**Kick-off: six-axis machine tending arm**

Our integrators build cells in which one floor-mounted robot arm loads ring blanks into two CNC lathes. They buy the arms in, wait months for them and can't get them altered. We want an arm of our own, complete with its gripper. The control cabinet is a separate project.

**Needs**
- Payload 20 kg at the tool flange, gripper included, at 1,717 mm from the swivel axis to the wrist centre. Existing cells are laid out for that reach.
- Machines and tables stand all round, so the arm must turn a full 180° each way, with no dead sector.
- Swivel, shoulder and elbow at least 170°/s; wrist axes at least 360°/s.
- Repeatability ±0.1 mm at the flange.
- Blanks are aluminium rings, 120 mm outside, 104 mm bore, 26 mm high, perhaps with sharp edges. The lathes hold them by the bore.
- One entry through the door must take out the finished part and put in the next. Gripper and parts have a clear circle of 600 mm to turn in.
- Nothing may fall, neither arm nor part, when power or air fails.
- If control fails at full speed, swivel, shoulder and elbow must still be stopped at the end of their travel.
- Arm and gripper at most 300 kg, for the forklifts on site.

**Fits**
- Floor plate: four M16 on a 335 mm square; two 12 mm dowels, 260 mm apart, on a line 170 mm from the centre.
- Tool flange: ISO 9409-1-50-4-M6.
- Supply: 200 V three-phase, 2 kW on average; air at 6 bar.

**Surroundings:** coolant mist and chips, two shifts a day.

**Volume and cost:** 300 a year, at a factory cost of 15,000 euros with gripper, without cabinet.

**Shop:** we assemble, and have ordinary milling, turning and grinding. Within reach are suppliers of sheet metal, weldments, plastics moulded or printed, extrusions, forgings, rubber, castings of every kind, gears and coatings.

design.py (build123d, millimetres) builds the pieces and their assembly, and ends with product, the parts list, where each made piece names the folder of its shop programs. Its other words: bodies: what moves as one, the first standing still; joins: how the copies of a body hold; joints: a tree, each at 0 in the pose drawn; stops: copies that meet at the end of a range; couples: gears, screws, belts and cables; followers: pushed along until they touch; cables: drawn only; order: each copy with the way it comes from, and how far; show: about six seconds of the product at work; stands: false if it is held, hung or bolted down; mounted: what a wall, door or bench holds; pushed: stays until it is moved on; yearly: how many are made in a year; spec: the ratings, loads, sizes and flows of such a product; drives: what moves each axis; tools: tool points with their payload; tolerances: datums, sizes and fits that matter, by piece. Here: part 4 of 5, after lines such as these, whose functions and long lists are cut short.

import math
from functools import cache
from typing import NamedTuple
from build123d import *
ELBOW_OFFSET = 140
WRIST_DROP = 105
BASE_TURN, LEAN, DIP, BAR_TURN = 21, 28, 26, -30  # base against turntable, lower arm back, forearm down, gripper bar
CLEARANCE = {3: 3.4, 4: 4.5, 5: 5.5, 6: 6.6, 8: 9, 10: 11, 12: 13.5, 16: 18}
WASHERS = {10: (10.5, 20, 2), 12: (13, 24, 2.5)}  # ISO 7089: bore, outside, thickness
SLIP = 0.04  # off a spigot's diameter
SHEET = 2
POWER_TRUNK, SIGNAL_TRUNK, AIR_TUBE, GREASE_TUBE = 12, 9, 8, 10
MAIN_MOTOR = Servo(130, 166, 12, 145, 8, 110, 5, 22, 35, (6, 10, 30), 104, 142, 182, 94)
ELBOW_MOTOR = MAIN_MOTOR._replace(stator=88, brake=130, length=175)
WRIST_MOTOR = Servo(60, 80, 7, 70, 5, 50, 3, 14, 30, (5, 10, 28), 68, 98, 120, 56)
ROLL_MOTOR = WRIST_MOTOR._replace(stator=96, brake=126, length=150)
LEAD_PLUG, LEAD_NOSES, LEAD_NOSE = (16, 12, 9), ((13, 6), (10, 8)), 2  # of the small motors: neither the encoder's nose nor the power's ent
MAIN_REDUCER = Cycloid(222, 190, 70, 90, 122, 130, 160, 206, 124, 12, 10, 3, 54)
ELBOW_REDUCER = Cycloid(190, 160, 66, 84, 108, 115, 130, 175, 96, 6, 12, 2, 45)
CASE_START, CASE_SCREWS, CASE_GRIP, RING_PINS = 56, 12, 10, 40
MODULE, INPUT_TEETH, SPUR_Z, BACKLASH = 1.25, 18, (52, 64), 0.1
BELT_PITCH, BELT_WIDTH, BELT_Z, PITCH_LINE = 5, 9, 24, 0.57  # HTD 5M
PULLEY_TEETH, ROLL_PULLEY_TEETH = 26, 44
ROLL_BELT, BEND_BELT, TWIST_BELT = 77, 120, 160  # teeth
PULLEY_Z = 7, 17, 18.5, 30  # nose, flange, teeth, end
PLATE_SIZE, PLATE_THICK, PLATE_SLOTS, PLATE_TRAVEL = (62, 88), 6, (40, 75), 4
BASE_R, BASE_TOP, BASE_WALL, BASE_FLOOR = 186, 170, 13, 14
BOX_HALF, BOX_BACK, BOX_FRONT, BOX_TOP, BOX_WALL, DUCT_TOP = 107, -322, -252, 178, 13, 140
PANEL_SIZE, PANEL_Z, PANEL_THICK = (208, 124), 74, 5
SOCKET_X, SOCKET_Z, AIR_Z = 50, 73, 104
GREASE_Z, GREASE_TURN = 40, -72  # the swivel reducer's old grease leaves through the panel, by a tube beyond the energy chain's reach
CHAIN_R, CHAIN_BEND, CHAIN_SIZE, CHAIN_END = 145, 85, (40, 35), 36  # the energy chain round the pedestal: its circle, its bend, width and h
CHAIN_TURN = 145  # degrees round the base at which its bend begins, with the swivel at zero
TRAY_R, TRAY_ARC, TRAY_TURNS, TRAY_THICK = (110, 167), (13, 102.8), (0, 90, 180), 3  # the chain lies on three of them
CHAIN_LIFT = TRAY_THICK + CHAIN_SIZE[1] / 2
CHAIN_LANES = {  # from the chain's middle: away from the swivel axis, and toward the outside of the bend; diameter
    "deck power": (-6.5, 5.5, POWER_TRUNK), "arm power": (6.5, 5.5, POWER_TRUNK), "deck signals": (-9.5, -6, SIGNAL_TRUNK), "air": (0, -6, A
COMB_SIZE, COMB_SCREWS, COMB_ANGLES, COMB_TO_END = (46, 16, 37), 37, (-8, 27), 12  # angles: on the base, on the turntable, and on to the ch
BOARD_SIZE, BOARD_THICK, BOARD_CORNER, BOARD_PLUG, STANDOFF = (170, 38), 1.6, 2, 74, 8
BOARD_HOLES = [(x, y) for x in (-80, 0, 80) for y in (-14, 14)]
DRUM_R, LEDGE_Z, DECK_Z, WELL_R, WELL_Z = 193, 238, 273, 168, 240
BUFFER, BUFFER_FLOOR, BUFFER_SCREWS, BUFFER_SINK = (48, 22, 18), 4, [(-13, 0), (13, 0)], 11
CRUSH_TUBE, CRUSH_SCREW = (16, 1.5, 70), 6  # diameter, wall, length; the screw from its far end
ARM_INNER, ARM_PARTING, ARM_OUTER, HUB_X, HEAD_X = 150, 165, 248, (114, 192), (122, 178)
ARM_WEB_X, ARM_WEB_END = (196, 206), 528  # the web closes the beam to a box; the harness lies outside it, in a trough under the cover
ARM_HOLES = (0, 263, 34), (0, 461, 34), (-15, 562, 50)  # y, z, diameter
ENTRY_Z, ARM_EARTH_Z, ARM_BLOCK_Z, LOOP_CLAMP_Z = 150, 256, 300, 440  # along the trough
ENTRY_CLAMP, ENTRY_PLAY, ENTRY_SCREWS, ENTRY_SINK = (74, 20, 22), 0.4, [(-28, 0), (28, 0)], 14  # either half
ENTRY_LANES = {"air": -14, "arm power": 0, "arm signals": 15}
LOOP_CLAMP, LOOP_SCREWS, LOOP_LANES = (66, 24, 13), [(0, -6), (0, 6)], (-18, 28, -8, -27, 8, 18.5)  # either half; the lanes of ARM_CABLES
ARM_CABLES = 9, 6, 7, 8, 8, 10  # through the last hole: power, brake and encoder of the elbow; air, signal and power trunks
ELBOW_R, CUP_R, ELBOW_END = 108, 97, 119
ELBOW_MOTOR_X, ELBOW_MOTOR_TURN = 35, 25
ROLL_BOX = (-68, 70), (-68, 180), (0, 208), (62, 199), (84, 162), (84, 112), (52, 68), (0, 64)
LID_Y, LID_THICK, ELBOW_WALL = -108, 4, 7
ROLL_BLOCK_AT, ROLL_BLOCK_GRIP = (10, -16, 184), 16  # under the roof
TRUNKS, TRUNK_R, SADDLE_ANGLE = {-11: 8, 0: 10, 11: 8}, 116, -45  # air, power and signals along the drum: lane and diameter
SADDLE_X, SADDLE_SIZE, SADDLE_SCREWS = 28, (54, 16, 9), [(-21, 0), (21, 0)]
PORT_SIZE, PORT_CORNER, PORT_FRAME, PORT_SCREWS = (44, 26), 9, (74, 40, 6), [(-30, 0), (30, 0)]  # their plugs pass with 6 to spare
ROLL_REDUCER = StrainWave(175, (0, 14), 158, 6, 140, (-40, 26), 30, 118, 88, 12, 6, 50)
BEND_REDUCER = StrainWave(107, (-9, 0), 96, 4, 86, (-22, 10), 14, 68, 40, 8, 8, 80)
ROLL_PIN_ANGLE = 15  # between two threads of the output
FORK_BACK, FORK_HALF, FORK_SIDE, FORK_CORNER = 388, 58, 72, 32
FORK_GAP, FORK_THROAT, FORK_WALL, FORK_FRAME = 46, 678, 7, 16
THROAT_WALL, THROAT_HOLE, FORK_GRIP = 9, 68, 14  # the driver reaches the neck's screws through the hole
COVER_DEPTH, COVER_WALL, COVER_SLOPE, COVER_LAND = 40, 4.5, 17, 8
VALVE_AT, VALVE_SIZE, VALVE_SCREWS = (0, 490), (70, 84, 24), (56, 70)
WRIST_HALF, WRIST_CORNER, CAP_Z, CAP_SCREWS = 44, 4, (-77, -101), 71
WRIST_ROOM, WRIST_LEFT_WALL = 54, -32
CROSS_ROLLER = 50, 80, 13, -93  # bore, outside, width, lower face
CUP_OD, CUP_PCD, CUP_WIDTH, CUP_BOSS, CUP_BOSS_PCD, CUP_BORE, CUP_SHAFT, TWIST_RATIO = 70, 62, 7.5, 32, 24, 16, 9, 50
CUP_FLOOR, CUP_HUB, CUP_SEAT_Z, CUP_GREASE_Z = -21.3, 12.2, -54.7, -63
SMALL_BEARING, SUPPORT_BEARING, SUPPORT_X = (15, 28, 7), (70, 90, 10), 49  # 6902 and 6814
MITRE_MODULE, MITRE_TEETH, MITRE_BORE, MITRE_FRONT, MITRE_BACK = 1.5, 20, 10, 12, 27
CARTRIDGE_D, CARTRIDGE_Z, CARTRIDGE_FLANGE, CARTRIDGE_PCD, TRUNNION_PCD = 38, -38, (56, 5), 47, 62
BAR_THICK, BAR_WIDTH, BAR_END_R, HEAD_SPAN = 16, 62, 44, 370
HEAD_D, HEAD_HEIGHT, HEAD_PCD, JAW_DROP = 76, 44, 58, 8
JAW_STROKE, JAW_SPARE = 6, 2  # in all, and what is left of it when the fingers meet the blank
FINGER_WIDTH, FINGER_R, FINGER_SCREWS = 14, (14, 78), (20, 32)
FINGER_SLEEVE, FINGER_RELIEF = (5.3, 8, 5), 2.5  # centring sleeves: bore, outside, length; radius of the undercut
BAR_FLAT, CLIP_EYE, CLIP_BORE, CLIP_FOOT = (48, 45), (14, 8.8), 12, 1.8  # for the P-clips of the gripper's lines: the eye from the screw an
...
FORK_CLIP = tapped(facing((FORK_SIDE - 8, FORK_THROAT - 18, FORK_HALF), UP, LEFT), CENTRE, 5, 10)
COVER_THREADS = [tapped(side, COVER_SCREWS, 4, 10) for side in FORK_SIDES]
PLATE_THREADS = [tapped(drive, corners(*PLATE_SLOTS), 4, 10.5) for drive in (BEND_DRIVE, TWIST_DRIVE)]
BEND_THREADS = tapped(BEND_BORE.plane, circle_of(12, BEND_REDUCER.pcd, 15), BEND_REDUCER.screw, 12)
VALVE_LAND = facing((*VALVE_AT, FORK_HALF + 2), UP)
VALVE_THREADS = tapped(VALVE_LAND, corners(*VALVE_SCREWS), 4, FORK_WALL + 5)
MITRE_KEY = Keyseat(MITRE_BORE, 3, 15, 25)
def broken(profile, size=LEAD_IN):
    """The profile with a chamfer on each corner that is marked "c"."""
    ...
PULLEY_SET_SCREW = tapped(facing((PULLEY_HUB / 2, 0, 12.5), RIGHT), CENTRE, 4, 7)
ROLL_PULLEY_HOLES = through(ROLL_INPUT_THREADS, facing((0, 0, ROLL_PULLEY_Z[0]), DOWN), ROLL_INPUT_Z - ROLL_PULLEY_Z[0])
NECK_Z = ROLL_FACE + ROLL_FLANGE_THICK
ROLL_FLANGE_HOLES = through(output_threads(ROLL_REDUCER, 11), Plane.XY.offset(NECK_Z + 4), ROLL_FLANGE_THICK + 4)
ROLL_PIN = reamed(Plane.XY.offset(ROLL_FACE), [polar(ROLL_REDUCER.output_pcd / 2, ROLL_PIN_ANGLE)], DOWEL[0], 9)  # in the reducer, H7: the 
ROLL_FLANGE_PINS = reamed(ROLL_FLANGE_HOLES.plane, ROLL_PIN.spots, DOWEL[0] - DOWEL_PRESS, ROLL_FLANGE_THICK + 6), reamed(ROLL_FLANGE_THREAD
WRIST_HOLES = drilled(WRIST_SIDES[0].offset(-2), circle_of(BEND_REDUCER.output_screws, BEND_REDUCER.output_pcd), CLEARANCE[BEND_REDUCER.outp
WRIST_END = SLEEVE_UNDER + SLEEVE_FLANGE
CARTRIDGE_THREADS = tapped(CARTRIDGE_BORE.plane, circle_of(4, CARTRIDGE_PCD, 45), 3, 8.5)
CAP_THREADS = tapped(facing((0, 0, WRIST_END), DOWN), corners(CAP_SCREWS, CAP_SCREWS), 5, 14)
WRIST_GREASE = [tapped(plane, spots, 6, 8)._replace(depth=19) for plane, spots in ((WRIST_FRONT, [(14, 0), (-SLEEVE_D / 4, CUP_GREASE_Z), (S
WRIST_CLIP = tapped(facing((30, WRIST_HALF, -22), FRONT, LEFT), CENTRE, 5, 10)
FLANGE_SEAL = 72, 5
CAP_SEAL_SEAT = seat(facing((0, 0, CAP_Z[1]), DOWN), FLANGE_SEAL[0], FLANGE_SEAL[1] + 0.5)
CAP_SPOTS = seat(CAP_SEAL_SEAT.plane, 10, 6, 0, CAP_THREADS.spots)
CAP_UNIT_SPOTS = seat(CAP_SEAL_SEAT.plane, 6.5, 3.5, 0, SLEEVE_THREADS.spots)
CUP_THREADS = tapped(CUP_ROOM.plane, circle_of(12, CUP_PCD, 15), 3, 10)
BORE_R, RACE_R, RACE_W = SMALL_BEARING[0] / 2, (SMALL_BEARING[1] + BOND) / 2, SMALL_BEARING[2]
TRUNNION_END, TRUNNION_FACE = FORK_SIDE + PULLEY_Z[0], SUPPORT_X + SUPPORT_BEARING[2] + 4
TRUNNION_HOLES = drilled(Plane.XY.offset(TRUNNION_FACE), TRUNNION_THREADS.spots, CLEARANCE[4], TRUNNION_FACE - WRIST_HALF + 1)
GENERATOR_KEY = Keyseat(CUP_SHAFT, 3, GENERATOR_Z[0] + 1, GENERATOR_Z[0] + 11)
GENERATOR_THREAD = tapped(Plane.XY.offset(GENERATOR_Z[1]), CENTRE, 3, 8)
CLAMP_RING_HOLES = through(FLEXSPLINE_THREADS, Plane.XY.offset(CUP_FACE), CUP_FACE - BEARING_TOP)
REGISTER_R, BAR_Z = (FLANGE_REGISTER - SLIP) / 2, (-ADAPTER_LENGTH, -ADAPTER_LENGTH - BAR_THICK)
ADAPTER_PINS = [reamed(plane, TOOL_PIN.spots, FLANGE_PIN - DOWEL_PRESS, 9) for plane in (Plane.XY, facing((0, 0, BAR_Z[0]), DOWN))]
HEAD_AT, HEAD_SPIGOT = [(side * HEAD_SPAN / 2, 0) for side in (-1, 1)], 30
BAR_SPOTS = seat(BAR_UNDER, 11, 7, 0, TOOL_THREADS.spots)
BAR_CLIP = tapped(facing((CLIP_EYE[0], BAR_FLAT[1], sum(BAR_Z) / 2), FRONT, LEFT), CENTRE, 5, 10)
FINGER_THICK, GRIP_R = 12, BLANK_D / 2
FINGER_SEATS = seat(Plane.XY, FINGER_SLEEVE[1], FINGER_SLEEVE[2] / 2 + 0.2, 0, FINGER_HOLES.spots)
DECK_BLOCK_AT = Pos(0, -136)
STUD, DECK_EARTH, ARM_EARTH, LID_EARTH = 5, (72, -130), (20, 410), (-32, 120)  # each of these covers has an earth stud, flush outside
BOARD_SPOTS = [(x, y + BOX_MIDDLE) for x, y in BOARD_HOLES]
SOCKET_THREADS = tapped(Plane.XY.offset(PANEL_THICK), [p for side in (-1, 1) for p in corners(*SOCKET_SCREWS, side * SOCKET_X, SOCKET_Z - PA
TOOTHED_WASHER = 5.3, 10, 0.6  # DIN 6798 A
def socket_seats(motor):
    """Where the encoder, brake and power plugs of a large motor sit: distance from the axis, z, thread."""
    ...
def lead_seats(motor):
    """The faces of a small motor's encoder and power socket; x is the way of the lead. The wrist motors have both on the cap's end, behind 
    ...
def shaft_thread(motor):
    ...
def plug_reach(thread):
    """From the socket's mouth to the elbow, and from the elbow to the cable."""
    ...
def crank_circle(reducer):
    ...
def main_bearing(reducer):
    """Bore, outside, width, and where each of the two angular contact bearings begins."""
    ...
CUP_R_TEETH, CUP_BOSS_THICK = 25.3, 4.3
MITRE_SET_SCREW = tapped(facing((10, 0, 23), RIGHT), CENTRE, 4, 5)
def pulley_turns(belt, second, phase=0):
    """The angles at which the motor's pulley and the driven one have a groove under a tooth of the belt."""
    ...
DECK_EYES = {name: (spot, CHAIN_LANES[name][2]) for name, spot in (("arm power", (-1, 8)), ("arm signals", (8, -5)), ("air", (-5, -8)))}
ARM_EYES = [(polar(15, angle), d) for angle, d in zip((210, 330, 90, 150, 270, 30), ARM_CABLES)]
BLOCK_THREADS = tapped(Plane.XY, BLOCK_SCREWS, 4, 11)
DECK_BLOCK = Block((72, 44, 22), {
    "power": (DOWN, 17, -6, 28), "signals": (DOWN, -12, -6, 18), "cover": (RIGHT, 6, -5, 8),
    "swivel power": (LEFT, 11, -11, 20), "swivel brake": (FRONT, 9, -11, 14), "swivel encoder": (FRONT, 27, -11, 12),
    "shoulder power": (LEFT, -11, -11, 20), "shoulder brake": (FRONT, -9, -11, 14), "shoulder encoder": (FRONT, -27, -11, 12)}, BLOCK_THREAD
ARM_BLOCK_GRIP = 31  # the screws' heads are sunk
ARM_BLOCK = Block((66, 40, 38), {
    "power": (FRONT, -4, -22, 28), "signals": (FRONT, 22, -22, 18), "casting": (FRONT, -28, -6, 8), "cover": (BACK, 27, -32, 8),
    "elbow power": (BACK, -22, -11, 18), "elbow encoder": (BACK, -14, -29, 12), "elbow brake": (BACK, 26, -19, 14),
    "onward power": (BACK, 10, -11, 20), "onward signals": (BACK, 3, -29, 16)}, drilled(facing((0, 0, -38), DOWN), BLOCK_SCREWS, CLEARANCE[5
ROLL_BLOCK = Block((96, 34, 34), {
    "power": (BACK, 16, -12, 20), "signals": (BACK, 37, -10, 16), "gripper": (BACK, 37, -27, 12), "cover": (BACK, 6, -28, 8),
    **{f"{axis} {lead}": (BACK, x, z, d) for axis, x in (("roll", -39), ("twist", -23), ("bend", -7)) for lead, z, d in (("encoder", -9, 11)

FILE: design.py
def make_valve_block():
    width, length, height = VALVE_SIZE
    with BuildPart() as block:
        extrude(outline(rounded(corners(width, length), 4)), 12)
        with BuildSketch(Plane.XY.offset(12)):
            with GridLocations(20, 0, 2, 1):
                RectangleRounded(18, length - 6, 2)
        extrude(amount=height - 12)
        extrude(disc(26, Plane.XY.offset(12), (0, -26)), 18)
        cut(drilled(Plane.XY.offset(12), VALVE_THREADS.spots, CLEARANCE[4], 13))
    return block.part


HEAD_THREADS = tapped(Plane.XY, circle_of(3, HEAD_PCD, 60), 6, 12)
JAW_FACE = -HEAD_HEIGHT - JAW_DROP
JAW_SEATS = FINGER_SEATS._replace(plane=facing((0, 0, JAW_FACE), DOWN))
JAW_THREADS = tapped(JAW_SEATS.plane.offset(-JAW_SEATS.depth), JAW_SEATS.spots, 5, 7)
HEAD_PORTS = [(-HEAD_D / 2 - 14, -11, -16), (-HEAD_D / 2 - 14, 11, -16), (-HEAD_D / 2 - 5, 0, -8)]  # the mouths of two push-in fittings and the switch's lead, toward the bar's middle


def jaw_slide(play, travel):
    """A jaw as it grips the blank; with play and travel, its T-slot."""
    start = Plane.YZ.offset(12 - JAW_SPARE * bool(travel))
    with BuildPart() as jaw:
        extrude(outline(corners(FINGER_WIDTH + 2 * play, 6 + JAW_DROP, y=JAW_FACE + (6 + JAW_DROP) / 2), start), 26 + travel)
        extrude(outline(corners(20 + 2 * play, 5 + 2 * play, y=8.5 - HEAD_HEIGHT), start), 16 + travel)
    return jaw.part


def make_gripper_head():
    with BuildPart() as head:
        revolve(half_section(broken([(0, 2.5), ((HEAD_SPIGOT - SLIP) / 2, 2.5, "c"), ((HEAD_SPIGOT - SLIP) / 2, 0), (HEAD_D / 2, 0, "c"), (HEAD_D / 2, -HEAD_HEIGHT, "c"), (0, -HEAD_HEIGHT)], 1)), Axis.Z)
        add([Rot(0, 0, a) * jaw_slide(0.05, JAW_STROKE) for a in (0, 120, 240)], mode=Mode.SUBTRACT)
        # push-in fittings, and the jaw switch
        for x, *spot in HEAD_PORTS[:2]:
            extrude(disc(10, Plane.YZ.offset(x), tuple(spot)), 19)
        extrude(outline(corners(6, 26, y=-17), Plane.YZ.offset(1 - HEAD_D / 2)), -6)
        cut(HEAD_THREADS)
    return head.part


def make_jaw():
    with BuildPart() as jaw:
        add(jaw_slide(0, 0))
        cut(JAW_SEATS, JAW_THREADS)
    return jaw.part


# ---------------------------------------------------------------- Where each copy goes, in the order of assembly
# Cap screws are class 12.9. All but the earth screws are set with threadlocker, and every cover, lid and panel, and the entry clamp, on a bead of liquid gasket; neither is drawn
# Faces that pass an axis' torque are left dry.
AT, BODIES, JOINS, SCREWS = {}, {"base": []}, [], {}
HERE = Location()


def xyz(frame, *point):
    return [round(v, 4) for v in (frame * Pos(*point)).position]


def along(frame, *way):
    return [round(v, 6) for v in ((frame * Pos(*way)).position - frame.position).normalized()]


def copy(body, piece, place):
    AT.setdefault(piece, []).append(place)
    BODIES.setdefault(body, []).append(name := f"{piece}-{len(AT[piece])}")
    return name


def step(names, frame=None, way=UP, travel=60):
    return {"put": names} | ({"from": along(frame, *way), "travel": travel} if frame else {})


def put(body, piece, place, way=None, travel=60, join=None):
    """One copy, which comes from that side of its own frame."""
    name = copy(body, piece, place)
    if join:
        JOINS.append([name, *join])
    return step([name], place if way else None, way, travel)


def screws(body, size, frame, holes, lift=0):
    """A screw over each hole; size is the standard, the thread and the length."""
    standard, m, length = size
    SCREWS[piece := {4762: "Cap", 7380: "Button", 4026: "Set"}[standard] + f" screw M{m}x{length}"] = size
    places = [frame * place for place in holes.places(lift)]
    return step([copy(body, piece, place) for place in places], places[0], UP, length + 4)


def washered_screws(body, size, frame, holes):
    """On hardened washers, which spread the preload over the aluminium."""
    places = [frame * place for place in holes.places()]
    return [step([copy(body, f"Washer M{size[1]}", place) for place in places], places[0], UP, 28), screws(body, size, frame, holes, WASHERS[size[1]][2])]


def dowel(body, holder, frame, hole):
    """Pressed into its hole in the last copy of the holder."""
    return put(body, "Dowel", frame * hole.places(1.2 - hole.depth)[0], UP, 16, (f"{holder}-{len(AT[holder])}", "press"))


def group(name, steps, frame, way, travel):
    """Built on the bench, then put in."""
    return [{"group": name, "steps": steps}, step([f"@{name}"], frame, way, travel)]


def bearing(name, outer_body, inner_body, place, way, travel=30):
    return step([copy(outer_body, f"{name} outer ring", place), copy(inner_body, f"{name} inner ring", place)], place, way, travel)


def servo(name, body, rotor, place, turn):
    return step([*(copy(body, f"{name} {part}", place) for part in ("stator", "brake", "encoder")), copy(rotor, f"{name} rotor", turn)])


def o_ring(body, piece, place):
    return put(body, piece, place) | {"in_place": "opened"}


def face_ring(body, frame, gland):
    """Held in its gland by a dab of grease."""
    return put(body, "Face O-ring", frame * gland.places(-gland.depth / 2)[0], UP, 50)


def cycloid(axis, name, reducer, case, carrier, drive, clock):
    """The reducer as it is sold, with the dowel in its output; then the O-ring on its pilot."""
    output, turn = drive * Rot(0, 0, clock), 180 / reducer.spur_teeth * (reducer.spur_teeth % 2 == 0)
    parts = [copy(case, f"{name} case", drive), copy(carrier, f"{name} carrier", output)]
    parts += [copy(case, f"{name} bearing", drive * Pos(0, 0, z)) for z in main_bearing(reducer)[3]]
    parts += [copy(f"{axis} crank {k + 1}", f"{name} crankshaft", output * Pos(*spot) * Rot(0, 0, 360 * k / reducer.cranks + turn)) for k, spot in enumerate(crank_circle(reducer))]
    return [step(parts), o_ring(case, f"{name} O-ring", drive * Pos(0, 0, CASE_START + 4.35))]


def geared_motor(axis, name, body, drive):
    rotor, turned_ = f"{axis} rotor", drive * Rot(0, 0, CLOCKS[axis])
    return [servo(name, body, rotor, drive, turned_), o_ring(body, "Motor O-ring", drive * Pos(0, 0, 2.55)), put(rotor, "Input gear", turned_, UP, 40),
            screws(rotor, (4762, 6, 40), drive, shaft_thread(MAIN_MOTOR), SPUR_Z[1] - MAIN_MOTOR.shaft_length)]


def motor_screws(body, motor, drive, length):
    return screws(body, (4762, motor.screw, length), drive, drilled(facing((0, 0, 0), DOWN), circle_of(4, motor.pcd, 45), 0, 0), motor.flange)


PLUGS = {}


def motor_plugs(axis, body, motor, drive, outlets):
    """Encoder, brake and power plug; outlets: how each is turned on its socket."""
    places = [drive * facing((out, 0, z), RIGHT).location * Rot(0, 0, turn) for (out, z, _), turn in zip(socket_seats(motor), outlets)]
    PLUGS[axis] = [(body, place, thread) for place, (_, _, thread) in zip(places, socket_seats(motor))]
    return [put(body, piece, place, UP, 12) for piece, (_, place, _) in zip(("Signal plug", "Brake plug", "Power plug"), PLUGS[axis])]


def lead_plugs(axis, body, motor, drive):
    PLUGS[axis] = [(body, drive * face.location, 0) for face in lead_seats(motor)]
    return [put(body, piece, place, UP, 12) for piece, (_, place, _) in zip(("Encoder plug", "Lead plug"), PLUGS[axis])]


def pulley(body, place):
    return [put(body, "Pulley", place, UP, 30), screws(body, (4026, 4, 5), place, PULLEY_SET_SCREW)]


def belt_motor(axis, name, body, drive, turn):
    """Motor, plate and pulley."""
    rotor = f"{axis} rotor"
    return [servo(name, body, rotor, drive * SOCKET_TURNS[axis], drive * Rot(0, 0, turn)), put(body, "Motor plate", drive, UP, 40),
            motor_screws(body, WRIST_MOTOR, drive, 12), *pulley(rotor, drive * Rot(0, 0, turn))]


def belt_guide(axis, drive):
    return [put(f"{axis} rotor", "Belt guide", drive * Pos(0, 0, PULLEY_Z[3]), UP, 40), screws(f"{axis} rotor", (7380, 4, 8), drive, shaft_thread(WRIST_MOTOR), 1)]


def slot_screws(body, frame, threads):
    places = [frame * place for place in threads.places(PLATE_THICK)]
    return step([copy(body, "Slot screw", place) for place in places], places[0], UP, 20)


def buffers(body, frame, seats):
    return [s for holes in seats for s in (put(body, "Buffer", frame * holes.plane.location, UP, 20), screws(body, (7380, 5, 12), frame, holes, BUFFER_FLOOR))]


TAILS, TERMINAL_TOP = {}, TOOTHED_WASHER[2] + 1


def earth_terminal(body, piece, place, travel=16):
    """On a bare spot of that piece, under a toothed washer; the wire leaves along x."""
    TAILS[piece] = place
    return [put(body, "Earth terminal", place, UP, travel), put(body, "Toothed washer", place * Pos(0, 0, TERMINAL_TOP - TOOTHED_WASHER[2]), UP, travel)]


def earthed_cover(body, piece, place, thick, spot, turn):
    inside = place * Pos(*spot) * Rot(0, 0, turn) * facing((0, 0, 0), DOWN).location
    return [put(body, piece, place), put(body, "Stud", inside * Pos(0, 0, -thick), DOWN, 20, (f"{piece}-1", "press")), *earth_terminal(body, piece, inside), put(body, "Lock nut", inside * Pos(0, 0, TERMINAL_TOP), UP, 14)]


def bush(body, piece, casting, place):
    return put(body, piece, place, UP, 24, (f"{casting}-1", "press"))


def chain_end(body, frame, comb, bracket, travel):
    """An end bracket of the energy chain, and the comb that takes the cables' pull before it."""
    return [put(body, "Chain bracket", frame * bracket.plane.location, UP, travel), screws(body, (7380, 5, 10), frame, bracket, TRAY_THICK),
            *[put(body, piece, frame * comb.plane.location, UP, travel) for piece in ("Harness comb", "Comb bar", "Comb cap")], screws(body, (4762, 4, 45), frame, comb, COMB_SIZE[2])]


def arm_clamp(piece, holes, half, length, sink=0):
    between = ARM * holes.plane.offset(half).location
    return [put("lower arm", piece, between * Rot(180, 0, 0), DOWN, 50), put("lower arm", piece, between, UP, 50), screws("lower arm", (4762, 5, length), ARM, holes, 2 * half - sink)]


def clip(body, frame, hole):
    return [put(body, "P-clip", frame * hole.plane.location, UP, 20), screws(body, (7380, 5, 10), frame, hole, CLIP_FOOT)]


def keyed(body, piece, place):
    return put(body, piece, place, RIGHT, 8)


def mitre_gear(body, place):
    return [put(body, "Mitre gear", place, DOWN, 20), screws(body, (4026, 4, 4), place, MITRE_SET_SCREW, MITRE_KEY.top() + 4 - 10)]


SWIVEL, SHOULDER, ELBOW_AXIS = SWIVEL_DRIVE.location, SHOULDER_DRIVE.location, ELBOW * ELBOW_DRIVE.location
ROLL, ROLL_MOTOR_AT, BEND = ELBOW * ROLL_SEAT.location, ELBOW * ROLL_DRIVE.location, FORE * BEND_SEAT.location
BEND_MOTOR_AT, TWIST_MOTOR_AT, BEND_INPUT_AT = FORE * BEND_DRIVE.location, FORE * TWIST_DRIVE.location, FORE * FORK_SIDES[0].location
NECK, PANEL_AT, BOX_LID_AT = ROLL * Pos(0, 0, NECK_Z), BASE * PANEL.location, BASE * Pos(0, 0, BOX_TOP)
BOARD_AT = BASE * facing((0, BOX_MIDDLE, BOX_TOP + SHEET - STANDOFF), DOWN).location
CROSS, TWIST = WRIST * facing((0, 0, 0), RIGHT).location, WRIST * facing((0, 0, 0), DOWN).location
CROSS_TURN = 90 + 180 / MITRE_TEETH  # a gap faces the twist shaft's gear
CROSS_SHAFT_AT, CUP = CROSS * Rot(0, 0, CROSS_TURN), WRIST * Pos(0, 0, CUP_SEAT_Z)
GENERATOR_KEY_AT = Pos(GENERATOR_KEY.floor() - MITRE_KEY.floor(), 0, GENERATOR_KEY.start - MITRE_KEY.start)
ROLL_TURNS, BEND_TURNS = pulley_turns(ROLL_BELT, ROLL_PULLEY_TEETH), pulley_turns(BEND_BELT, PULLEY_TEETH)
TWIST_PHASE = (90 - CROSS_TURN - DIP) * PULLEY_TEETH / 360 % 1
HEADS = [TOOL * Pos(x, 0, BAR_Z[1]) * Rot(0, 0, 180 * (x < 0)) for x, _ in HEAD_AT]
JAWS = {f"{side} jaw {k + 1}": head * Rot(0, 0, 120 * k) for side, head in zip(("left", "right"), HEADS) for k in range(3)}
SOCKET_TURNS = {"roll": Rot(0, 0, 90), "bend": Rot(0, 0, -90), "twist": Rot(0, 0, 90)}  # of each small motor on its plate
DECK_BUSH_AT, LEAD_BUSH_AT = Pos(*HARNESS_EXIT[0], DECK_Z), ELBOW * facing((ROLL_BOX[0][0], *LEAD_PORT[0]), LEFT).location
ARM_JUNCTION = ARM * facing((ARM_WEB_X[1], 0, ARM_BLOCK_Z), LEFT).location
ROLL_JUNCTION, BEND_OUTPUT = ELBOW * Pos(*ROLL_BLOCK_AT), WRIST * facing((BEND_SEAT.origin.X, 0, 0), RIGHT).location

CLOCKS = {"swivel": -BASE_TURN, "shoulder": LEAN, "elbow": LEAN + DIP + 90 - ELBOW_MOTOR_TURN}  # each reducer's carrier against its case

swivel_stage = [
    put("turntable", "Turntable", HERE),
    *[put("turntable", "Grease plug", place, UP, 170) for place in SWIVEL_GREASE.places()],
    *group("swivel reducer", cycloid("swivel", "Main reducer", MAIN_REDUCER, "turntable", "base", SWIVEL, CLOCKS["swivel"]), SWIVEL, UP, 60),
    screws("turntable", (4762, 8, 25), HERE, SWIVEL_CASE_THREADS, CASE_GRIP),
    *chain_end("turntable", HERE, TABLE_COMB_THREADS, TABLE_CHAIN_THREADS, 70),
    bush("turntable", "Deck bush", "Turntable", DECK_BUSH_AT),
    *[put("turntable", "Well screw", place, UP, 14) for holes in WELL_PLUGS for place in holes.places()],
    *buffers("turntable", HERE, STOP_THREADS),
]
lower_arm = [
    put("lower arm", "Lower arm", ARM),
    *[face_ring("lower arm", ARM, gland) for gland in (HUB_GLAND, HEAD_GLAND)],
    *buffers("lower arm", ARM, EAR_THREADS),
    *[bush("lower arm", "Arm blank", "Lower arm", ARM * facing((ARM_INNER, y, z), LEFT).location) for y, z, _ in ARM_HOLES[:2]],
    *earth_terminal("lower arm", "Lower arm", ARM * ARM_EARTH_THREAD.places()[0] * Rot(0, 0, 180), 90),
    screws("lower arm", (4762, 5, 10), ARM, ARM_EARTH_THREAD, TERMINAL_TOP),
    put("lower arm", "Arm junction block", ARM_JUNCTION, DOWN, 90),
    screws("lower arm", (4762, 5, 40), ARM, ARM_BLOCK_THREADS, ARM_BLOCK_GRIP),
]

lower_stage = [
    put("base", "Base", BASE),
    *[s for holes in TRAY_THREADS for s in (put("base", "Chain tray", BASE * holes.plane.location, UP, 170), screws("base", (7380, 5, 10), BASE, holes, TRAY_THICK))],
    *chain_end("base", BASE, BASE_COMB_THREADS, BASE_CHAIN_THREADS, 170),
    put("base", "Drain fitting", BASE * GREASE_DRAIN.plane.location, UP, 100),
    *earth_terminal("base", "Base", BASE * EARTH_THREAD.places()[0], 170),
    screws("base", (4762, 5, 10), BASE, EARTH_THREAD, TERMINAL_TOP),
    put("stop dog", "Stop dog", BASE, UP, 40),
    *[s for holes in CRUSH_THREADS for s in (put("base", "Crush tube", BASE * holes.plane.location, UP, 30), screws("base", (7380, 4, 25), BASE, holes, CRUSH_TUBE[0]))],
    face_ring("base", BASE, PEDESTAL_GLAND),
    *group("turntable", swivel_stage, HERE, UP, 120),
    screws("base", (4762, 10, 40), BASE, PEDESTAL_HOLES),
    {"group": "swivel motor", "steps": geared_motor("swivel", "Main motor", "turntable", SWIVEL)},
    {"put": ["@swivel motor"], "path": [[0, 0, 36], [-14, -22, 0], [0, 0, 420]]},
    motor_screws("turntable", MAIN_MOTOR, SWIVEL, 25) | {"travel": 440},
    *group("shoulder reducer", cycloid("shoulder", "Main reducer", MAIN_REDUCER, "turntable", "lower arm", SHOULDER, CLOCKS["shoulder"]), SHOULDER, UP, 80),
    screws("turntable", (4762, 8, 25), HERE, SHOULDER_CASE_THREADS, CASE_GRIP),
    *group("shoulder motor", geared_motor("shoulder", "Main motor", "turntable", SHOULDER), SHOULDER, DOWN, 90),
    motor_screws("turntable", MAIN_MOTOR, SHOULDER, 25),
    *group("lower arm", lower_arm, ARM, RIGHT, 60),
    *washered_screws("lower arm", (4762, 10, 50), ARM, HUB_HOLES),
]
roll_reducer = [
    step([copy("elbow", "Roll reducer housing", ROLL), copy("forearm", "Roll reducer output", ROLL), copy("roll input", "Roll reducer input shaft", ROLL * Rot(0, 0, ROLL_TURNS[1]))]),
    put("roll input", "Roll pulley", ROLL * Rot(0, 0, ROLL_TURNS[1]), DOWN, 20),
    screws("roll input", (4762, 4, 30), ROLL * Rot(0, 0, ROLL_TURNS[1]), ROLL_PULLEY_HOLES),
]
# Pins and tube are pressed in while the flange lies on the anvil, so that no press force passes the reducer's bearing.
roll_flange = [
    put("forearm", "Roll flange", ROLL),
    # The pilot centres the flange and the diamond pin only clocks it: a setting punch holds its relief toward the axis, and stops it at its height.
    put("forearm", "Diamond pin", ROLL * ROLL_PIN.places()[0] * Rot(0, 0, ROLL_PIN_ANGLE), DOWN, 16, ("Roll flange-1", "press")),
    dowel("forearm", "Roll flange", ROLL, ROLL_FLANGE_PINS[1]),
    put("forearm", "Cable tube", ROLL, UP, 130, ("Roll flange-1", "press")),
]
elbow_stage = [
    put("elbow", "Elbow housing", ELBOW),
    bush("elbow", "Lead bush", "Elbow housing", LEAD_BUSH_AT),
    {"put": [copy("elbow", "Roll junction block", ROLL_JUNCTION)], "path": [xyz(Rot(-DIP, 0, 0), *move) for move in ((0, 0, -16), (0, -130, 0))]},
    screws("elbow", (7380, 4, 25), ELBOW, ROLL_BLOCK_HOLES),
    *group("elbow reducer", cycloid("elbow", "Elbow reducer", ELBOW_REDUCER, "elbow", "lower arm", ELBOW_AXIS, CLOCKS["elbow"]), ELBOW_AXIS, UP, 80),
    screws("elbow", (4762, 8, 25), ELBOW, ELBOW_CASE_THREADS, CASE_GRIP),
    *group("elbow motor", geared_motor("elbow", "Elbow motor", "elbow", ELBOW_AXIS), ELBOW_AXIS, DOWN, 200),
    motor_screws("elbow", ELBOW_MOTOR, ELBOW_AXIS, 25),
    put("elbow", "Roll belt", ROLL_MOTOR_AT * Pos(0, 0, BELT_Z)) | {"in_place": "threaded"},
    *group("roll reducer", roll_reducer, ROLL, UP, 80),
    screws("elbow", (4762, 6, 25), ELBOW, NOSE_THREADS, ROLL_REDUCER.flange[1]),
    *group("roll motor", belt_motor("roll", "Roll motor", "elbow", ROLL_MOTOR_AT, ROLL_TURNS[0]), ROLL_MOTOR_AT, DOWN, 44),
    slot_screws("elbow", ELBOW, ROLL_PLATE_THREADS),
    *lead_plugs("roll", "elbow", ROLL_MOTOR, ROLL_MOTOR_AT * SOCKET_TURNS["roll"]),
    put("elbow", "Belt cover", ELBOW * BELT_COVER_LAND.location, UP, 40),
    screws("elbow", (7380, 4, 8), ELBOW, BELT_COVER_THREADS, SHEET),
    *group("roll flange", roll_flange, ROLL, UP, 130),
    screws("forearm", (4762, 6, 25), ROLL, ROLL_FLANGE_HOLES),
    *group("neck", [put("forearm", "Neck", NECK), dowel("forearm", "Neck", NECK, NECK_WEB_PIN)], NECK, UP, 20),
    screws("forearm", (4762, 6, 25), NECK, NECK_FLANGE_HOLES),
]
bend_reducer = [
    step([copy("forearm", "Bend reducer housing", BEND), copy("wrist", "Bend reducer output", BEND_OUTPUT), copy("bend input", "Bend reducer input shaft", BEND_INPUT_AT * Rot(0, 0, BEND_TURNS[1]))]),
    *pulley("bend input", BEND_INPUT_AT * Rot(0, 0, BEND_TURNS[1])),
]
twist_input = [
    put("wrist", "Bearing cartridge", TWIST),
    *[bearing("Small bearing", "wrist", "twist shaft", TWIST * Pos(0, 0, MITRE_BACK + k * RACE_W), DOWN) for k in (1, 0)],
    *group("keyed shaft", [put("twist shaft", "Twist shaft", TWIST), keyed("twist shaft", "Small key", TWIST), keyed("twist shaft", "Small key", TWIST * GENERATOR_KEY_AT)], TWIST, UP, 50),
    *mitre_gear("twist shaft", TWIST),
]
twist_output = [
    put("wrist", "Wrist cap", WRIST),
    put("wrist", "Flange seal", WRIST * Pos(0, 0, CAP_Z[1] + CAP_SEAL_SEAT.depth - FLANGE_SEAL[1]), DOWN, 10, ("Wrist cap-1", "press")),
    bearing("Crossed roller", "wrist", "flange", WRIST * Pos(0, 0, CROSS_ROLLER[3]), UP),
    put("flange", "Tool flange", TOOL * Pos(0, 0, WRIST_DROP), DOWN, 40),
    put("flange", "Clamp ring", TOOL * Pos(0, 0, WRIST_DROP), UP, 20),
    put("flange", "Flexspline", TOOL * Pos(0, 0, WRIST_DROP + CUP_SEAT_Z), UP, 20),
    screws("flange", (4762, 5, 16), TOOL * Pos(0, 0, WRIST_DROP), CLAMP_RING_HOLES, CUP_BOSS_THICK),
    put("wrist", "Spline sleeve", WRIST, UP, 40),
    screws("wrist", (4762, 3, 25), WRIST, CAP_UNIT_SPOTS, -CAP_UNIT_SPOTS.depth),
    put("wrist", "Circular spline", CUP, UP, 20),
    screws("wrist", (4762, 3, 16), WRIST, CUP_THREADS, CUP_WIDTH),
]
cross_drive = [
    put("wrist", "Trunnion", CROSS),
    bearing("Support bearing", "forearm", "wrist", CROSS * Pos(0, 0, SUPPORT_X), DOWN, 40),
    bearing("Small bearing", "wrist", "cross shaft", CROSS * Pos(0, 0, MITRE_BACK), DOWN),
    bearing("Small bearing", "wrist", "cross shaft", CROSS * Pos(0, 0, TRUNNION_END - RACE_W), UP),
    put("cross shaft", "Cross shaft", CROSS_SHAFT_AT, UP, 80),
    keyed("cross shaft", "Small key", CROSS_SHAFT_AT),
    *mitre_gear("cross shaft", CROSS_SHAFT_AT),
    keyed("cross shaft", "Pulley key", CROSS_SHAFT_AT * Pos(0, 0, FORK_SIDE)),
    *pulley("cross shaft", CROSS_SHAFT_AT * Pos(0, 0, FORK_SIDE)),
]
forearm_stage = [
    put("forearm", "Fork", FORE, FRONT, 20),
    screws("forearm", (4762, 6, 25), NECK, NECK_THREADS, FORK_GRIP),
    bush("forearm", "Throat blank", "Fork", FORE * facing((0, FORK_THROAT, 0), FRONT).location),
    put("wrist", "Wrist housing", WRIST, FRONT, 130),
    *group("bend reducer", bend_reducer, BEND, DOWN, 40),
    screws("forearm", (4762, 4, 16), FORE, BEND_THREADS, -BEND_REDUCER.flange[0]),
    screws("wrist", (4762, 8, 20), WRIST, WRIST_HOLES._replace(plane=facing((WRIST_LEFT_WALL, 0, 0), RIGHT))),
    *group("twist input", twist_input, WRIST, DOWN, 80),
    screws("wrist", (4762, 3, 12), WRIST, CARTRIDGE_THREADS, CARTRIDGE_FLANGE[1]),
    put("twist shaft", "Wave generator", TWIST, UP, 20),
    put("twist shaft", "End washer", TWIST * Pos(0, 0, -CUP_SEAT_Z), UP, 10),
    put("twist shaft", "Lock screw", TWIST * GENERATOR_THREAD.places(1.2)[0], UP, 12),
    # The output unit slides over the wave generator while the twist shaft is turned slowly.
    *group("twist output", twist_output, WRIST, DOWN, 50),
    screws("wrist", (4762, 5, 35), WRIST, CAP_THREADS, WRIST_END - CAP_Z[1] - CAP_SPOTS.depth),
    *group("cross drive", cross_drive, CROSS, UP, 80),
    screws("wrist", (4762, 4, 30), CROSS, TRUNNION_HOLES),
    *[put("wrist", "Grease screw", WRIST * place, UP, 10) for holes in WRIST_GREASE for place in holes.places()],
    *group("bend motor", belt_motor("bend", "Wrist motor", "forearm", BEND_MOTOR_AT, BEND_TURNS[0]), BEND_MOTOR_AT, UP, 130),
    put("forearm", "Bend belt", BEND_MOTOR_AT * Pos(0, 0, BELT_Z), UP, 20),
    slot_screws("forearm", FORE, PLATE_THREADS[0]),
    *belt_guide("bend", BEND_MOTOR_AT),
    *group("twist motor", belt_motor("twist", "Wrist motor", "forearm", TWIST_MOTOR_AT, pulley_turns(TWIST_BELT, PULLEY_TEETH, TWIST_PHASE)[0]), TWIST_MOTOR_AT, UP, 130),
    put("forearm", "Twist belt", TWIST_MOTOR_AT * Pos(0, 0, BELT_Z), UP, 20),
    slot_screws("forearm", FORE, PLATE_THREADS[1]),
    *belt_guide("twist", TWIST_MOTOR_AT),
    *[s for axis, drive in (("bend", BEND_MOTOR_AT), ("twist", TWIST_MOTOR_AT)) for s in lead_plugs(axis, "forearm", WRIST_MOTOR, drive * SOCKET_TURNS[axis])],
    put("forearm", "Valve block", FORE * VALVE_LAND.location, UP, 20),
    screws("forearm", (4762, 4, 20), FORE, VALVE_THREADS, 12),
]
SOCKETS = [PANEL_AT * Pos(side * SOCKET_X, SOCKET_Z - PANEL_Z, PANEL_THICK) for side in (-1, 1)]
AIR_INLET, GREASE_OUTLET = (PANEL_AT * Pos(0, z - PANEL_Z, PANEL_THICK) for z in (AIR_Z, GREASE_Z))
panel = [
    put("base", "Connector panel", PANEL_AT),
    *[step([copy("base", socket, place), copy("base", hood, place)], place, UP, 20) for place, socket, hood in zip(SOCKETS, ("Base socket", "Signal socket"), ("Plug hood", "Signal hood"))],
    screws("base", (4762, 4, 8), PANEL_AT, SOCKET_THREADS, 4),
    put("base", "Air inlet", AIR_INLET, UP, 20),
    put("base", "Grease outlet", GREASE_OUTLET, UP, 20),
    *[put("base", "Thin nut", place * Pos(0, 0, -PANEL_THICK - 8), DOWN, 14) for place in (AIR_INLET, GREASE_OUTLET)],
]
box_lid = [
    put("base", "Box lid", BOX_LID_AT),
    *[put("base", "Standoff", BASE * facing((*spot, BOX_TOP + SHEET), DOWN).location, DOWN, 12, ("Box lid-1", "press")) for spot in BOARD_SPOTS],
    put("base", "Battery board", BOARD_AT, UP, 10),
    screws("base", (4762, 3, 6), BOARD_AT, drilled(Plane.XY, BOARD_HOLES, 0, 0), BOARD_THICK),
]
DECK_AT, ARM_COVER_AT, LID_AT = Pos(0, 0, DECK_Z), ARM * ARM_LAND.location, ELBOW * LID.location
HOSE_GLAND, SIGNAL_GLAND = ELBOW * HOSE_SPOT.plane.location, ELBOW * SIGNAL_THREAD.plane.location * Rot(0, 0, 120)
ARM_BUSH_AT, SADDLE_AT, PORT_AT = ARM * ARM_BUSH_FACE.plane.location, ELBOW * Pos(SADDLE_X, 0, 0) * Rot(SADDLE_ANGLE - 90, 0, 0), ELBOW * HARNESS_PORT.location
DECK_JUNCTION = DECK_AT * DECK_BLOCK_AT
deck_cover = [
    *earthed_cover("turntable", "Deck cover", DECK_AT, SHEET, DECK_EARTH, 180),
    put("turntable", "Junction block", DECK_JUNCTION, DOWN, 10),
    screws("turntable", (7380, 4, 10), DECK_JUNCTION, BLOCK_THREADS, SHEET),
]
fitting_out = [
    *arm_clamp("Entry clamp", ENTRY_THREADS, ENTRY_CLAMP[2], 40, ENTRY_SINK),
    *arm_clamp("Loop clamp", LOOP_THREADS, LOOP_CLAMP[2], 35),
    bush("lower arm", "Arm bush", "Lower arm", ARM_BUSH_AT),
    put("elbow", "Cable saddle", SADDLE_AT, UP, 20),
    put("elbow", "Saddle cap", SADDLE_AT, UP, 20),
    screws("elbow", (4762, 5, 25), ELBOW, SADDLE_THREADS, TRUNK_R + SADDLE_SIZE[2] - ELBOW_R),
    bush("elbow", "Port bush", "Elbow housing", PORT_AT),
    put("elbow", "Port frame", PORT_AT, UP, 20),
    screws("elbow", (4762, 5, 16), ELBOW, PORT_THREADS, PORT_FRAME[2]),
    put("base", "Hatch cover", BASE * HATCH_FACE.location, UP, 20),
    screws("base", (7380, 5, 10), BASE, HATCH_THREADS, SHEET),
    *group("connector panel", panel, PANEL_AT, UP, 40),
    screws("base", (7380, 5, 12), BASE, PANEL_THREADS, PANEL_THICK),
    *group("box lid", box_lid, BASE, UP, 40),
    screws("base", (7380, 5, 10), BASE, BOX_LID_THREADS, SHEET),
    *group("deck cover", deck_cover, HERE, UP, 45),
    screws("turntable", (7380, 5, 10), HERE, DECK_THREADS, SHEET),
    *group("arm cover", earthed_cover("lower arm", "Arm cover", ARM_COVER_AT, SHEET, ARM_EARTH, 180), ARM, RIGHT, 20),
    screws("lower arm", (7380, 5, 10), ARM, ARM_COVER_THREADS, SHEET),
    *group("roll lid", earthed_cover("elbow", "Roll lid", LID_AT, LID_THICK, LID_EARTH, 0), ELBOW, BACK, 20),
    screws("elbow", (4762, 4, 10), ELBOW, LID_THREADS, LID_THICK),
    *[s for side, threads in zip(FORK_SIDES, COVER_THREADS) for s in (put("forearm", "Side cover", FORE * side.location, UP, 50), screws("forearm", (4762, 4, 16), FORE, threads, COVER_LAND))],
    *motor_plugs("swivel", "turntable", MAIN_MOTOR, SWIVEL, (150, 150, 0)),
    *motor_plugs("shoulder", "turntable", MAIN_MOTOR, SHOULDER, (0, 0, 0)),
    *motor_plugs("elbow", "elbow", ELBOW_MOTOR, ELBOW_AXIS, (0, 0, 0)),
    put("turntable", "Grease plug", SHOULDER_GREASE.places()[0], UP, 12),
    *[put("elbow", "Grease plug", ELBOW * holes.plane.location, UP, 12) for holes in GREASE_THREADS],
    *[put("lower arm", "Grease plug", ARM * holes.plane.location, UP, 12) for holes in ARM_GREASE],
    *[put("turntable", "Eye bolt", place * Rot(0, 0, turn), UP, 20) for place, turn in zip(EYE_SPOTS.places(), (-30, 10))],
    screws("turntable", (7380, 8, 12), HERE, WEB_THREAD),
    screws("turntable", (7380, 5, 10), HERE, WALL_THREAD),
    screws("lower arm", (4762, 5, 10), ARM, HEAD_RING_THREAD),
    put("elbow", "Hose gland", HOSE_GLAND, UP, 14),
    put("elbow", "Signal gland", SIGNAL_GLAND, UP, 12),
]
gripper = [put("flange", "Gripper bar", TOOL)]
for side, head in zip(("left", "right"), HEADS):
    jaws = {body: place for body, place in JAWS.items() if body.startswith(side)}
    gripper += [
        step([copy("flange", "Gripper head", head), *(copy(body, "Gripper jaw", place) for body, place in jaws.items())], head, DOWN, 20),
        screws("flange", (4762, 6, 25), head, HEAD_THREADS, BAR_THICK),
        *[put(body, "Centring sleeve", place * spot, UP, 10) for body, place in jaws.items() for spot in JAW_SEATS.places(-FINGER_SLEEVE[2] / 2)],
        *[s for body, place in jaws.items() for s in (put(body, "Finger", place * Pos(0, 0, JAW_FACE), DOWN, 20), screws(body, (4762, 5, 20), place, JAW_THREADS, FINGER_THICK + JAW_SEATS.depth))],
    ]
adapter = [
    put("flange", "Adapter", TOOL),
    *[dowel("flange", "Adapter", TOOL, pin) for pin in ADAPTER_PINS],
]
ORDER = [
    *group("lower stage", lower_stage, None, UP, 0),
    *group("upper arm", elbow_stage + forearm_stage, HERE, LEFT, 80),
    *washered_screws("lower arm", (4762, 12, 40), ARM, HEAD_HOLES),
    *fitting_out,
    *group("adapter", adapter, TOOL, DOWN, 20),
    *group("gripper", gripper, TOOL, DOWN, 20),
    screws("flange", (4762, 6, 65), TOOL, BAR_SPOTS, -BAR_SPOTS.depth),
    *clip("forearm", FORE, FORK_CLIP),
    *clip("wrist", WRIST, WRIST_CLIP),
    *clip("flange", TOOL, BAR_CLIP),
    put("flange", "Ring blank", HEADS[0] * Pos(0, 0, JAW_FACE - FINGER_THICK), DOWN, 30),
]
# A press fit that outlasts the tolerances would take the play out of these thin bearings, so they are bonded.
JOINS += [[f"Small bearing outer ring-{k + 1}", holder, "glue"] for k, holder in enumerate(2 * ["Bearing cartridge-1"] + 2 * ["Trunnion-1"])]
# The support bearing's outer ring floats in the fork, so that the cross drive can be drawn out.
JOINS += [["Support bearing inner ring-1", "Trunnion-1", "glue"]]


# ---------------------------------------------------------------- Electrics and air
# The cabinet stands apart: six drives, the brake relays, the 24 V supply and the two-channel stop circuit, which cuts the drives and drops the brakes.
# Motor power   drives 1-6, 3 x 200 V; peak 35 A (axes 1, 2), 25 A (3), 12 A (4), 8 A (5, 6): left base socket, power trunks, junction blocks, power leads
# Contacts      left socket: 9 of 40 A for axes 1-3; 9 of its 12 of 16 A for axes 4-6; 12 of 10 A for the brakes; earth on its frame. Plugs and blocks on the way bear 40 A (axes 1-3) and 16 A (4-6)
# Cables        trunks and leads are screened robot cable for continuous flexing, 600 V, with an oil-proof PUR sheath of 0.8 to 1.2, on which the clamps grip and the grommets and plugs seal
# Torsion       the four leads through the roll axis are torsion cable for 360 degrees a metre each way, with a wrapped screen
# Cores         thin-walled ETFE: 2.5 mm2 (axes 1, 2), 1.5 (3), 0.75 (4), 0.5 (5, 6), 0.25 (brakes); the peaks last under a second
# Earth         from the left base socket to its screw in the base; as a core of each power cable to each motor, which earths its casting; from the junction blocks to a screw in the lower arm, which has no motor, and to a stud in each cover
# Protection    the cabinet has the fuses, and each drive trips on its motor's overload; each back-up cell has a fuse and a diode on the board
# Brakes        24 V, 0.9 A (axes 1-3), 0.3 A (4-6), from the brake relays: cores of the power trunks; own plugs on axes 1-3, in the power leads on 4-6
# Encoders      5 V, 0.15 A each, serial to their drives: right base socket, signal trunks, junction blocks, encoder leads
# Back-up       3.6 V, 0.6 mA, from two lithium cells on the battery board, through its lead to the right base socket and on in the signal trunks
# Gripper       24 V, 0.5 A for two valves with two coils each, which stay as they are without power (cabinet outputs), and two jaw switches (cabinet inputs): signal trunks, signal gland, hose, valve block
# Air           6 bar: air inlet, 8 mm tube through all joints to the hose gland, hose, valve block, two 4 mm tubes to each head; without air, a spring in each head keeps its jaws shut
# Chain and trunks are changed through the base's hatch, with the turntable swivelled so that its comb stands over the base's.
def route(body, frame, *points):
    """Points of a cable's way; three more numbers give its direction there."""
    return [[body, xyz(frame, *p[:3]), along(frame, *p[3:]) if p[3:] else None] for p in points]


def cable(d, *routes, finish="black rubber"):
    points = [list(p) for r in routes for p in r]
    for before, point, after in zip([points[0], *points], points, [*points[1:], points[-1]]):
        ways = [(Vector(b[1]) - Vector(a[1])).normalized() for a, b in ((before, point), (point, after)) if a is not b]
        point[2] = point[2] or [round(v, 4) for v in sum(ways, Vector()).normalized()]
    return {"d": d, "finish": finish, "through": points}

def into_plug(axis, which):
    body, place, thread = PLUGS[axis][which]
    elbow, outlet = plug_reach(thread) if thread else (LEAD_PLUG[2] / 2, LEAD_PLUG[0] / 2)
    return route(body, place, (outlet, 0, elbow, *LEFT))


def on_circle(r, angle, z, way):
    return *polar(r, angle), z, *polar(1, angle + 90 * way), 0


def in_the_chain(u=0, v=0):
    """From bracket to bracket, round the pedestal and back above itself: the bend rolls along at half the swivel's speed."""
    r, middle, radius, bend = CHAIN_R + u, BASE_FLOOR + CHAIN_LIFT + CHAIN_BEND, CHAIN_BEND + v, CHAIN_TURN - BASE_TURN / 2
    first, last = (angle + COMB_TO_END for angle in COMB_ANGLES)
    points = [on_circle(r, a, middle - radius, 1) for a in (first, 50, 95)]
    for turn in range(0, 181, 30):
        drop, ahead = polar(radius, turn)
        angle = bend + math.degrees(ahead / CHAIN_R)
        points.append((*polar(r, angle), middle - drop, *polar(drop, angle + 90), ahead))
    return route("base", BASE, *points) + route("turntable", HERE, *[on_circle(r, a, middle + radius, -1) for a in (120, 80, last)])


def base_loop(name, x, z):
    """From the connector panel through the duct, the base's comb, the chain and the turntable's comb."""
    u, v, _ = CHAIN_LANES[name]
    comb = lambda body, frame, holes: route(body, frame * holes.plane.location, *[(u, side * COMB_SIZE[1] / 2, CHAIN_LIFT - v, *FRONT) for side in (-1, 1)])
    duct = route("base", BASE, (x, BOX_BACK + 11, z, *FRONT), (28 + 2 * u, -190, 66 - 2 * v, 1, 2, 0), on_circle(CHAIN_R + u, -45, 46 - v, 1))
    return duct + comb("base", BASE, BASE_COMB_THREADS) + in_the_chain(u, v) + comb("turntable", HERE, TABLE_COMB_THREADS)


JUNCTIONS = {"deck": ("turntable", DECK_JUNCTION, DECK_BLOCK), "arm": ("lower arm", ARM_JUNCTION, ARM_BLOCK), "roll": ("elbow", ROLL_JUNCTION, ROLL_BLOCK)}


def at_block(junction, socket, way):
    """A plug of a junction block; way is DOWN for a cable that arrives, and UP for one that leaves."""
    body, frame, block = JUNCTIONS[junction]
    return route(body, frame * block.mouth(socket).location, (0, 0, block.plug_length(socket), *way))


def up_the_arm(name):
    """Through the deck, in a slack bow past the shoulder's hub, and through the entry clamp under the arm's cover."""
    (spot, _), across, (_, length, half) = DECK_EYES[name], ENTRY_LANES[name], ENTRY_CLAMP
    bow = route("turntable", DECK_BUSH_AT, *[(*spot, z, *UP) for z in (-19, 3)]) + route("turntable", HERE, (220 + spot[0], 125 + 0.7 * across, 365 - 0.7 * across))
    return bow + route("lower arm", ARM * ENTRY_FLOOR.location, (across + 12, -ENTRY_Z - 20, half), *[(across, y, half, *FRONT) for y in (-30, length / 2)])


def into_the_elbows_loop(eye):
    """Through the loop clamp, over the web's end, and in a quarter turn to its eye of the grommet."""
    spot, (_, length, half) = ARM_EYES[eye][0], LOOP_CLAMP
    _, y, z = ARM_BUSH_FACE.plane.from_local_coords(spot)
    clamp = route("lower arm", ARM * LOOP_THREADS.plane.location, *[(LOOP_LANES[eye], side * length / 2, half, *FRONT) for side in (-1, 1)])
    turn = route("lower arm", ARM, (ARM_WEB_X[1] + half - math.copysign(5.5, spot[1]), y, z - 36, *UP), (ARM_WEB_X[0] - 18, y, z, *LEFT))
    return clamp + turn + route("lower arm", ARM_BUSH_AT, (*spot, 8, *UP))


def out_of_the_arm(socket, eye):
    return at_block("arm", socket, UP) + into_the_elbows_loop(eye)


def over_the_elbow(side):
    """In a slack loop from the arm to the saddle, and along the drum into the roll housing."""
    drum = [(SADDLE_X + side, *polar(TRUNK_R, a), 0, *polar(1, a + 90)) for a in (SADDLE_ANGLE - 4, SADDLE_ANGLE + 4)]
    loop = route("lower arm", ELBOW, (78 + side, 226, -78 + side), (76 + side, 208, side)) + route("elbow", ELBOW, (70 + side, 136, -66), (62 + side, 52, -156 + side), (34 + side, 28, -138 + side), *drum)
    return loop + route("elbow", PORT_AT, *[(side, 0, z, *DOWN) for z in (8, -14)], (side, 6, -60))


def earth_tail(body, piece, *points):
    """From the terminal on that piece; the points are counted from there."""
    return route(body, TAILS[piece], (18, 0, 2.8, *RIGHT), *points)


def to_a_wrist_motor(axis, which, x, z, lane):
    """In a service loop under the junction block, through the hollow roll axis, over the motors in its lane, and down to its plug."""
    start, plug = at_block("roll", f"{axis} {('encoder', 'power')[which]}", UP), into_plug(axis, which)
    (u, v, w), (end, y, _) = (xyz(frame.inverse(), *point[0][1]) for frame, point in ((ELBOW, start), (FORE, plug)))
    low, side, top = w - 40, math.copysign(1, end), 38 + 5 * (axis == "bend")
    loop = route("elbow", ELBOW, (u, v - 24, w - 20, *DOWN), (u, v, low, *FRONT), (x, 50, ELBOW_OFFSET + z, *FRONT))
    return start + loop + route("forearm", FORE, (x, 110, z, *FRONT), (x, 230, z, *FRONT), (x, FORK_BACK + 4, z + 6, *FRONT), (lane, FORK_BACK + 34, 31), *[(lane, at, top, *FRONT) for at in sorted({min(y - 16, FORK_BACK + 60), y - 16})], (lane + 16 * side, y, top, side, 0, 0), (end - 17 * side, y, top, side, 0, 0), (end, y, top - 17, *DOWN)) + plug


def to_a_head(line):
    """One of the six lines that run as a wrapped bundle over the fork, fast in all three clips.
    Bend and twist each have a loop of their own: 330 long where the bend's whole range takes 280, and 510 where the twist's takes 405."""
    head, port = divmod(line, 3)
    (u, v), side = polar(4.3, 60 * line - 60), 2 * head - 1
    eye = lambda body, frame, hole, way: route(body, frame * hole.plane.location, *[(CLIP_EYE[0] - u, y * way, CLIP_EYE[1] + v, 0, way, 0) for y in (-7, 7)])
    valve = route("forearm", FORE * VALVE_LAND.location, (side * (6 + 6 * port), VALVE_SIZE[1] / 2, 6, *FRONT))
    bow = route("forearm", FORE, (78 + u, 745, 128 + v), (62 + u, 835 + 0.6 * v, 122 + 0.8 * v))
    loop = [(100, -62, 0), (190, -32, 0), (250, -92, -90), (190, -152, 180), (100, -122, 180)]  # from the twist axis, height, heading
    twist = route("wrist", WRIST * Rot(0, 0, BAR_TURN), *[(u, out + polar(v, a + 90)[0], z + polar(v, a + 90)[1], 0, *polar(1, a)) for out, z, a in loop])
    under = route("flange", TOOL, (side * 22, 50 + v, BAR_Z[1] - 16 + 3 * port, side, -0.5, 0), (side * 60, 28 + v, BAR_Z[1] - 9 + 3 * port)) + route("flange", HEADS[head], (-85, *HEAD_PORTS[port][1:], *RIGHT), (*HEAD_PORTS[port], *RIGHT))
    return cable(3 if port == 2 else 4, valve, eye("forearm", FORE, FORK_CLIP, -1), bow, eye("wrist", WRIST, WRIST_CLIP, -1), twist, eye("flange", TOOL, BAR_CLIP, -1), under)


POWER_IN, SIGNAL_IN, TRUNK_X, EARTH = -SOCKET_X, SOCKET_X, list(TRUNKS), "green and yellow plastic"
CABLES = [
    # energy chain, and the swivel reducer's drain tube
    cable(CHAIN_SIZE[1], in_the_chain(), finish="black plastic"),
    cable(GREASE_TUBE, route("base", BASE * GREASE_DRAIN.plane.location, (0, 0, 18, *UP)), route("base", BASE, *[(*polar(r, GREASE_TURN), GREASE_Z, *polar(1, GREASE_TURN), 0) for r in (32, TRAY_R[0])], (40, -165, GREASE_Z - 6, *BACK), (0, BOX_BACK + 9, GREASE_Z, *BACK)), finish="white plastic"),
    # trunks to axes 1 and 2
    cable(POWER_TRUNK, base_loop("deck power", POWER_IN, 85), route("turntable", HERE, *[on_circle(r, a, z, -1) for r, a, z in ((129, 0, 208), (148, -66, 194))]), at_block("deck", "power", DOWN)),
    cable(SIGNAL_TRUNK, base_loop("deck signals", SIGNAL_IN, 85), route("turntable", HERE, *[on_circle(r, a, z, -1) for r, a, z in ((128, 0, 195), (130, -72, 194))]), at_block("deck", "signals", DOWN)),
    # trunks to axes 3 to 6, and air
    cable(POWER_TRUNK, base_loop("arm power", POWER_IN, 58), up_the_arm("arm power"), at_block("arm", "power", DOWN)),
    cable(SIGNAL_TRUNK, base_loop("arm signals", SIGNAL_IN, 58), up_the_arm("arm signals"), at_block("arm", "signals", DOWN)),
    cable(AIR_TUBE, base_loop("air", 0, AIR_Z), up_the_arm("air"), route("lower arm", ARM * TROUGH.location, *[(-42, ARM_BLOCK_Z + v, 15, *FRONT) for v in (-50, 40)]), into_the_elbows_loop(3), over_the_elbow(TRUNK_X[0]),
          route("elbow", ELBOW, (-18, 35, 122)), route("elbow", HOSE_GLAND, (0, 0, -32, *UP), (0, 0, -10, *UP)), finish="blue plastic"),
    cable(4, route("base", BOARD_AT, (BOARD_PLUG, 0, 9, *UP)), route("base", BASE, (76, -276, 120), (78, -262, 50), (72, -236, 32), (70, -222, 70), (64, -262, 104), (SIGNAL_IN + 6, BOX_BACK + 9, 100, *BACK))),
    # earth wires; those of arm cover and roll lid are long enough to lay the cover aside
    cable(3.5, earth_tail("base", "Base"), route("base", BASE, (-43, -294, 35), (POWER_IN + 10, BOX_BACK + 9, 40, *BACK)), finish=EARTH),
    cable(3.5, earth_tail("turntable", "Deck cover"), at_block("deck", "cover", DOWN), finish=EARTH),
    cable(3.5, earth_tail("lower arm", "Lower arm"), at_block("arm", "casting", DOWN), finish=EARTH),
    cable(3.5, earth_tail("lower arm", "Arm cover"), route("lower arm", ARM, (240, -14, 430), (240, -20, 462), (240, 8, 474), (240, 29, 450), (238, 30, 400)), at_block("arm", "cover", DOWN), finish=EARTH),
    cable(3.5, earth_tail("elbow", "Roll lid"), route("elbow", ELBOW, (30, -98, 116), (46, -92, 146), (10, -90, 170), (-14, -88, 146), (8, -74, 136)), at_block("roll", "cover", DOWN), finish=EARTH),
    # swivel motor
    cable(7, at_block("deck", "swivel encoder", UP), route("turntable", HERE, (50, -82, 280), (57, -87, 340)), into_plug("swivel", 0)),
    cable(6, at_block("deck", "swivel brake", UP), route("turntable", HERE, (30, -84, 272), (42, -93, 305)), into_plug("swivel", 1)),
    cable(10, at_block("deck", "swivel power", UP), route("turntable", HERE, (-80, -94, 258), (-88, -52, 258), (-112, -40, 288), (-100, -76, 310)), into_plug("swivel", 2)),
    # shoulder motor
    cable(7, at_block("deck", "shoulder encoder", UP), route("turntable", HERE, (-56, -70, 256), (-112, -10, 296), (-128, 60, 390)), into_plug("shoulder", 0)),
    cable(6, at_block("deck", "shoulder brake", UP), route("turntable", HERE, (-58, -76, 266), (-98, -10, 310), (-104, 55, 400)), into_plug("shoulder", 1)),
    cable(10, at_block("deck", "shoulder power", UP), route("turntable", HERE, (-88, -112, 252), (-100, -40, 275), (-92, 25, 365), (-62, 40, 400)), into_plug("shoulder", 2)),
    # elbow motor
    cable(ARM_CABLES[2], out_of_the_arm("elbow encoder", 2), route("lower arm", ELBOW, (89, 189, -153), (101, 297, -111)), route("elbow", ELBOW, (48, 319, -33), (-28, 140, -70)), into_plug("elbow", 0)),
    cable(ARM_CABLES[1], out_of_the_arm("elbow brake", 1), route("lower arm", ELBOW, (87, 222, -129), (83, 321, -62)), route("elbow", ELBOW, (59, 318, -6), (-47, 170, -87)), into_plug("elbow", 1)),
    cable(ARM_CABLES[0], out_of_the_arm("elbow power", 0), route("lower arm", ELBOW, (73, 235, -126), (102, 341, -78)), route("elbow", ELBOW, (56, 333, 16), (-14, 200, -88)), into_plug("elbow", 2)),
    # trunks to the roll housing
    cable(ARM_CABLES[5], out_of_the_arm("onward power", 5), over_the_elbow(TRUNK_X[1]), route("elbow", ELBOW, (30, 5, 116, *BACK), (25, -46, 110, *BACK), (26, -78, 141, *UP)), at_block("roll", "power", DOWN)),
    cable(ARM_CABLES[4], out_of_the_arm("onward signals", 4), over_the_elbow(TRUNK_X[2]), route("elbow", ELBOW, (44, 5, 118, *BACK), (42, -44, 120, *BACK), (45, -71, 147, *UP)), at_block("roll", "signals", DOWN)),
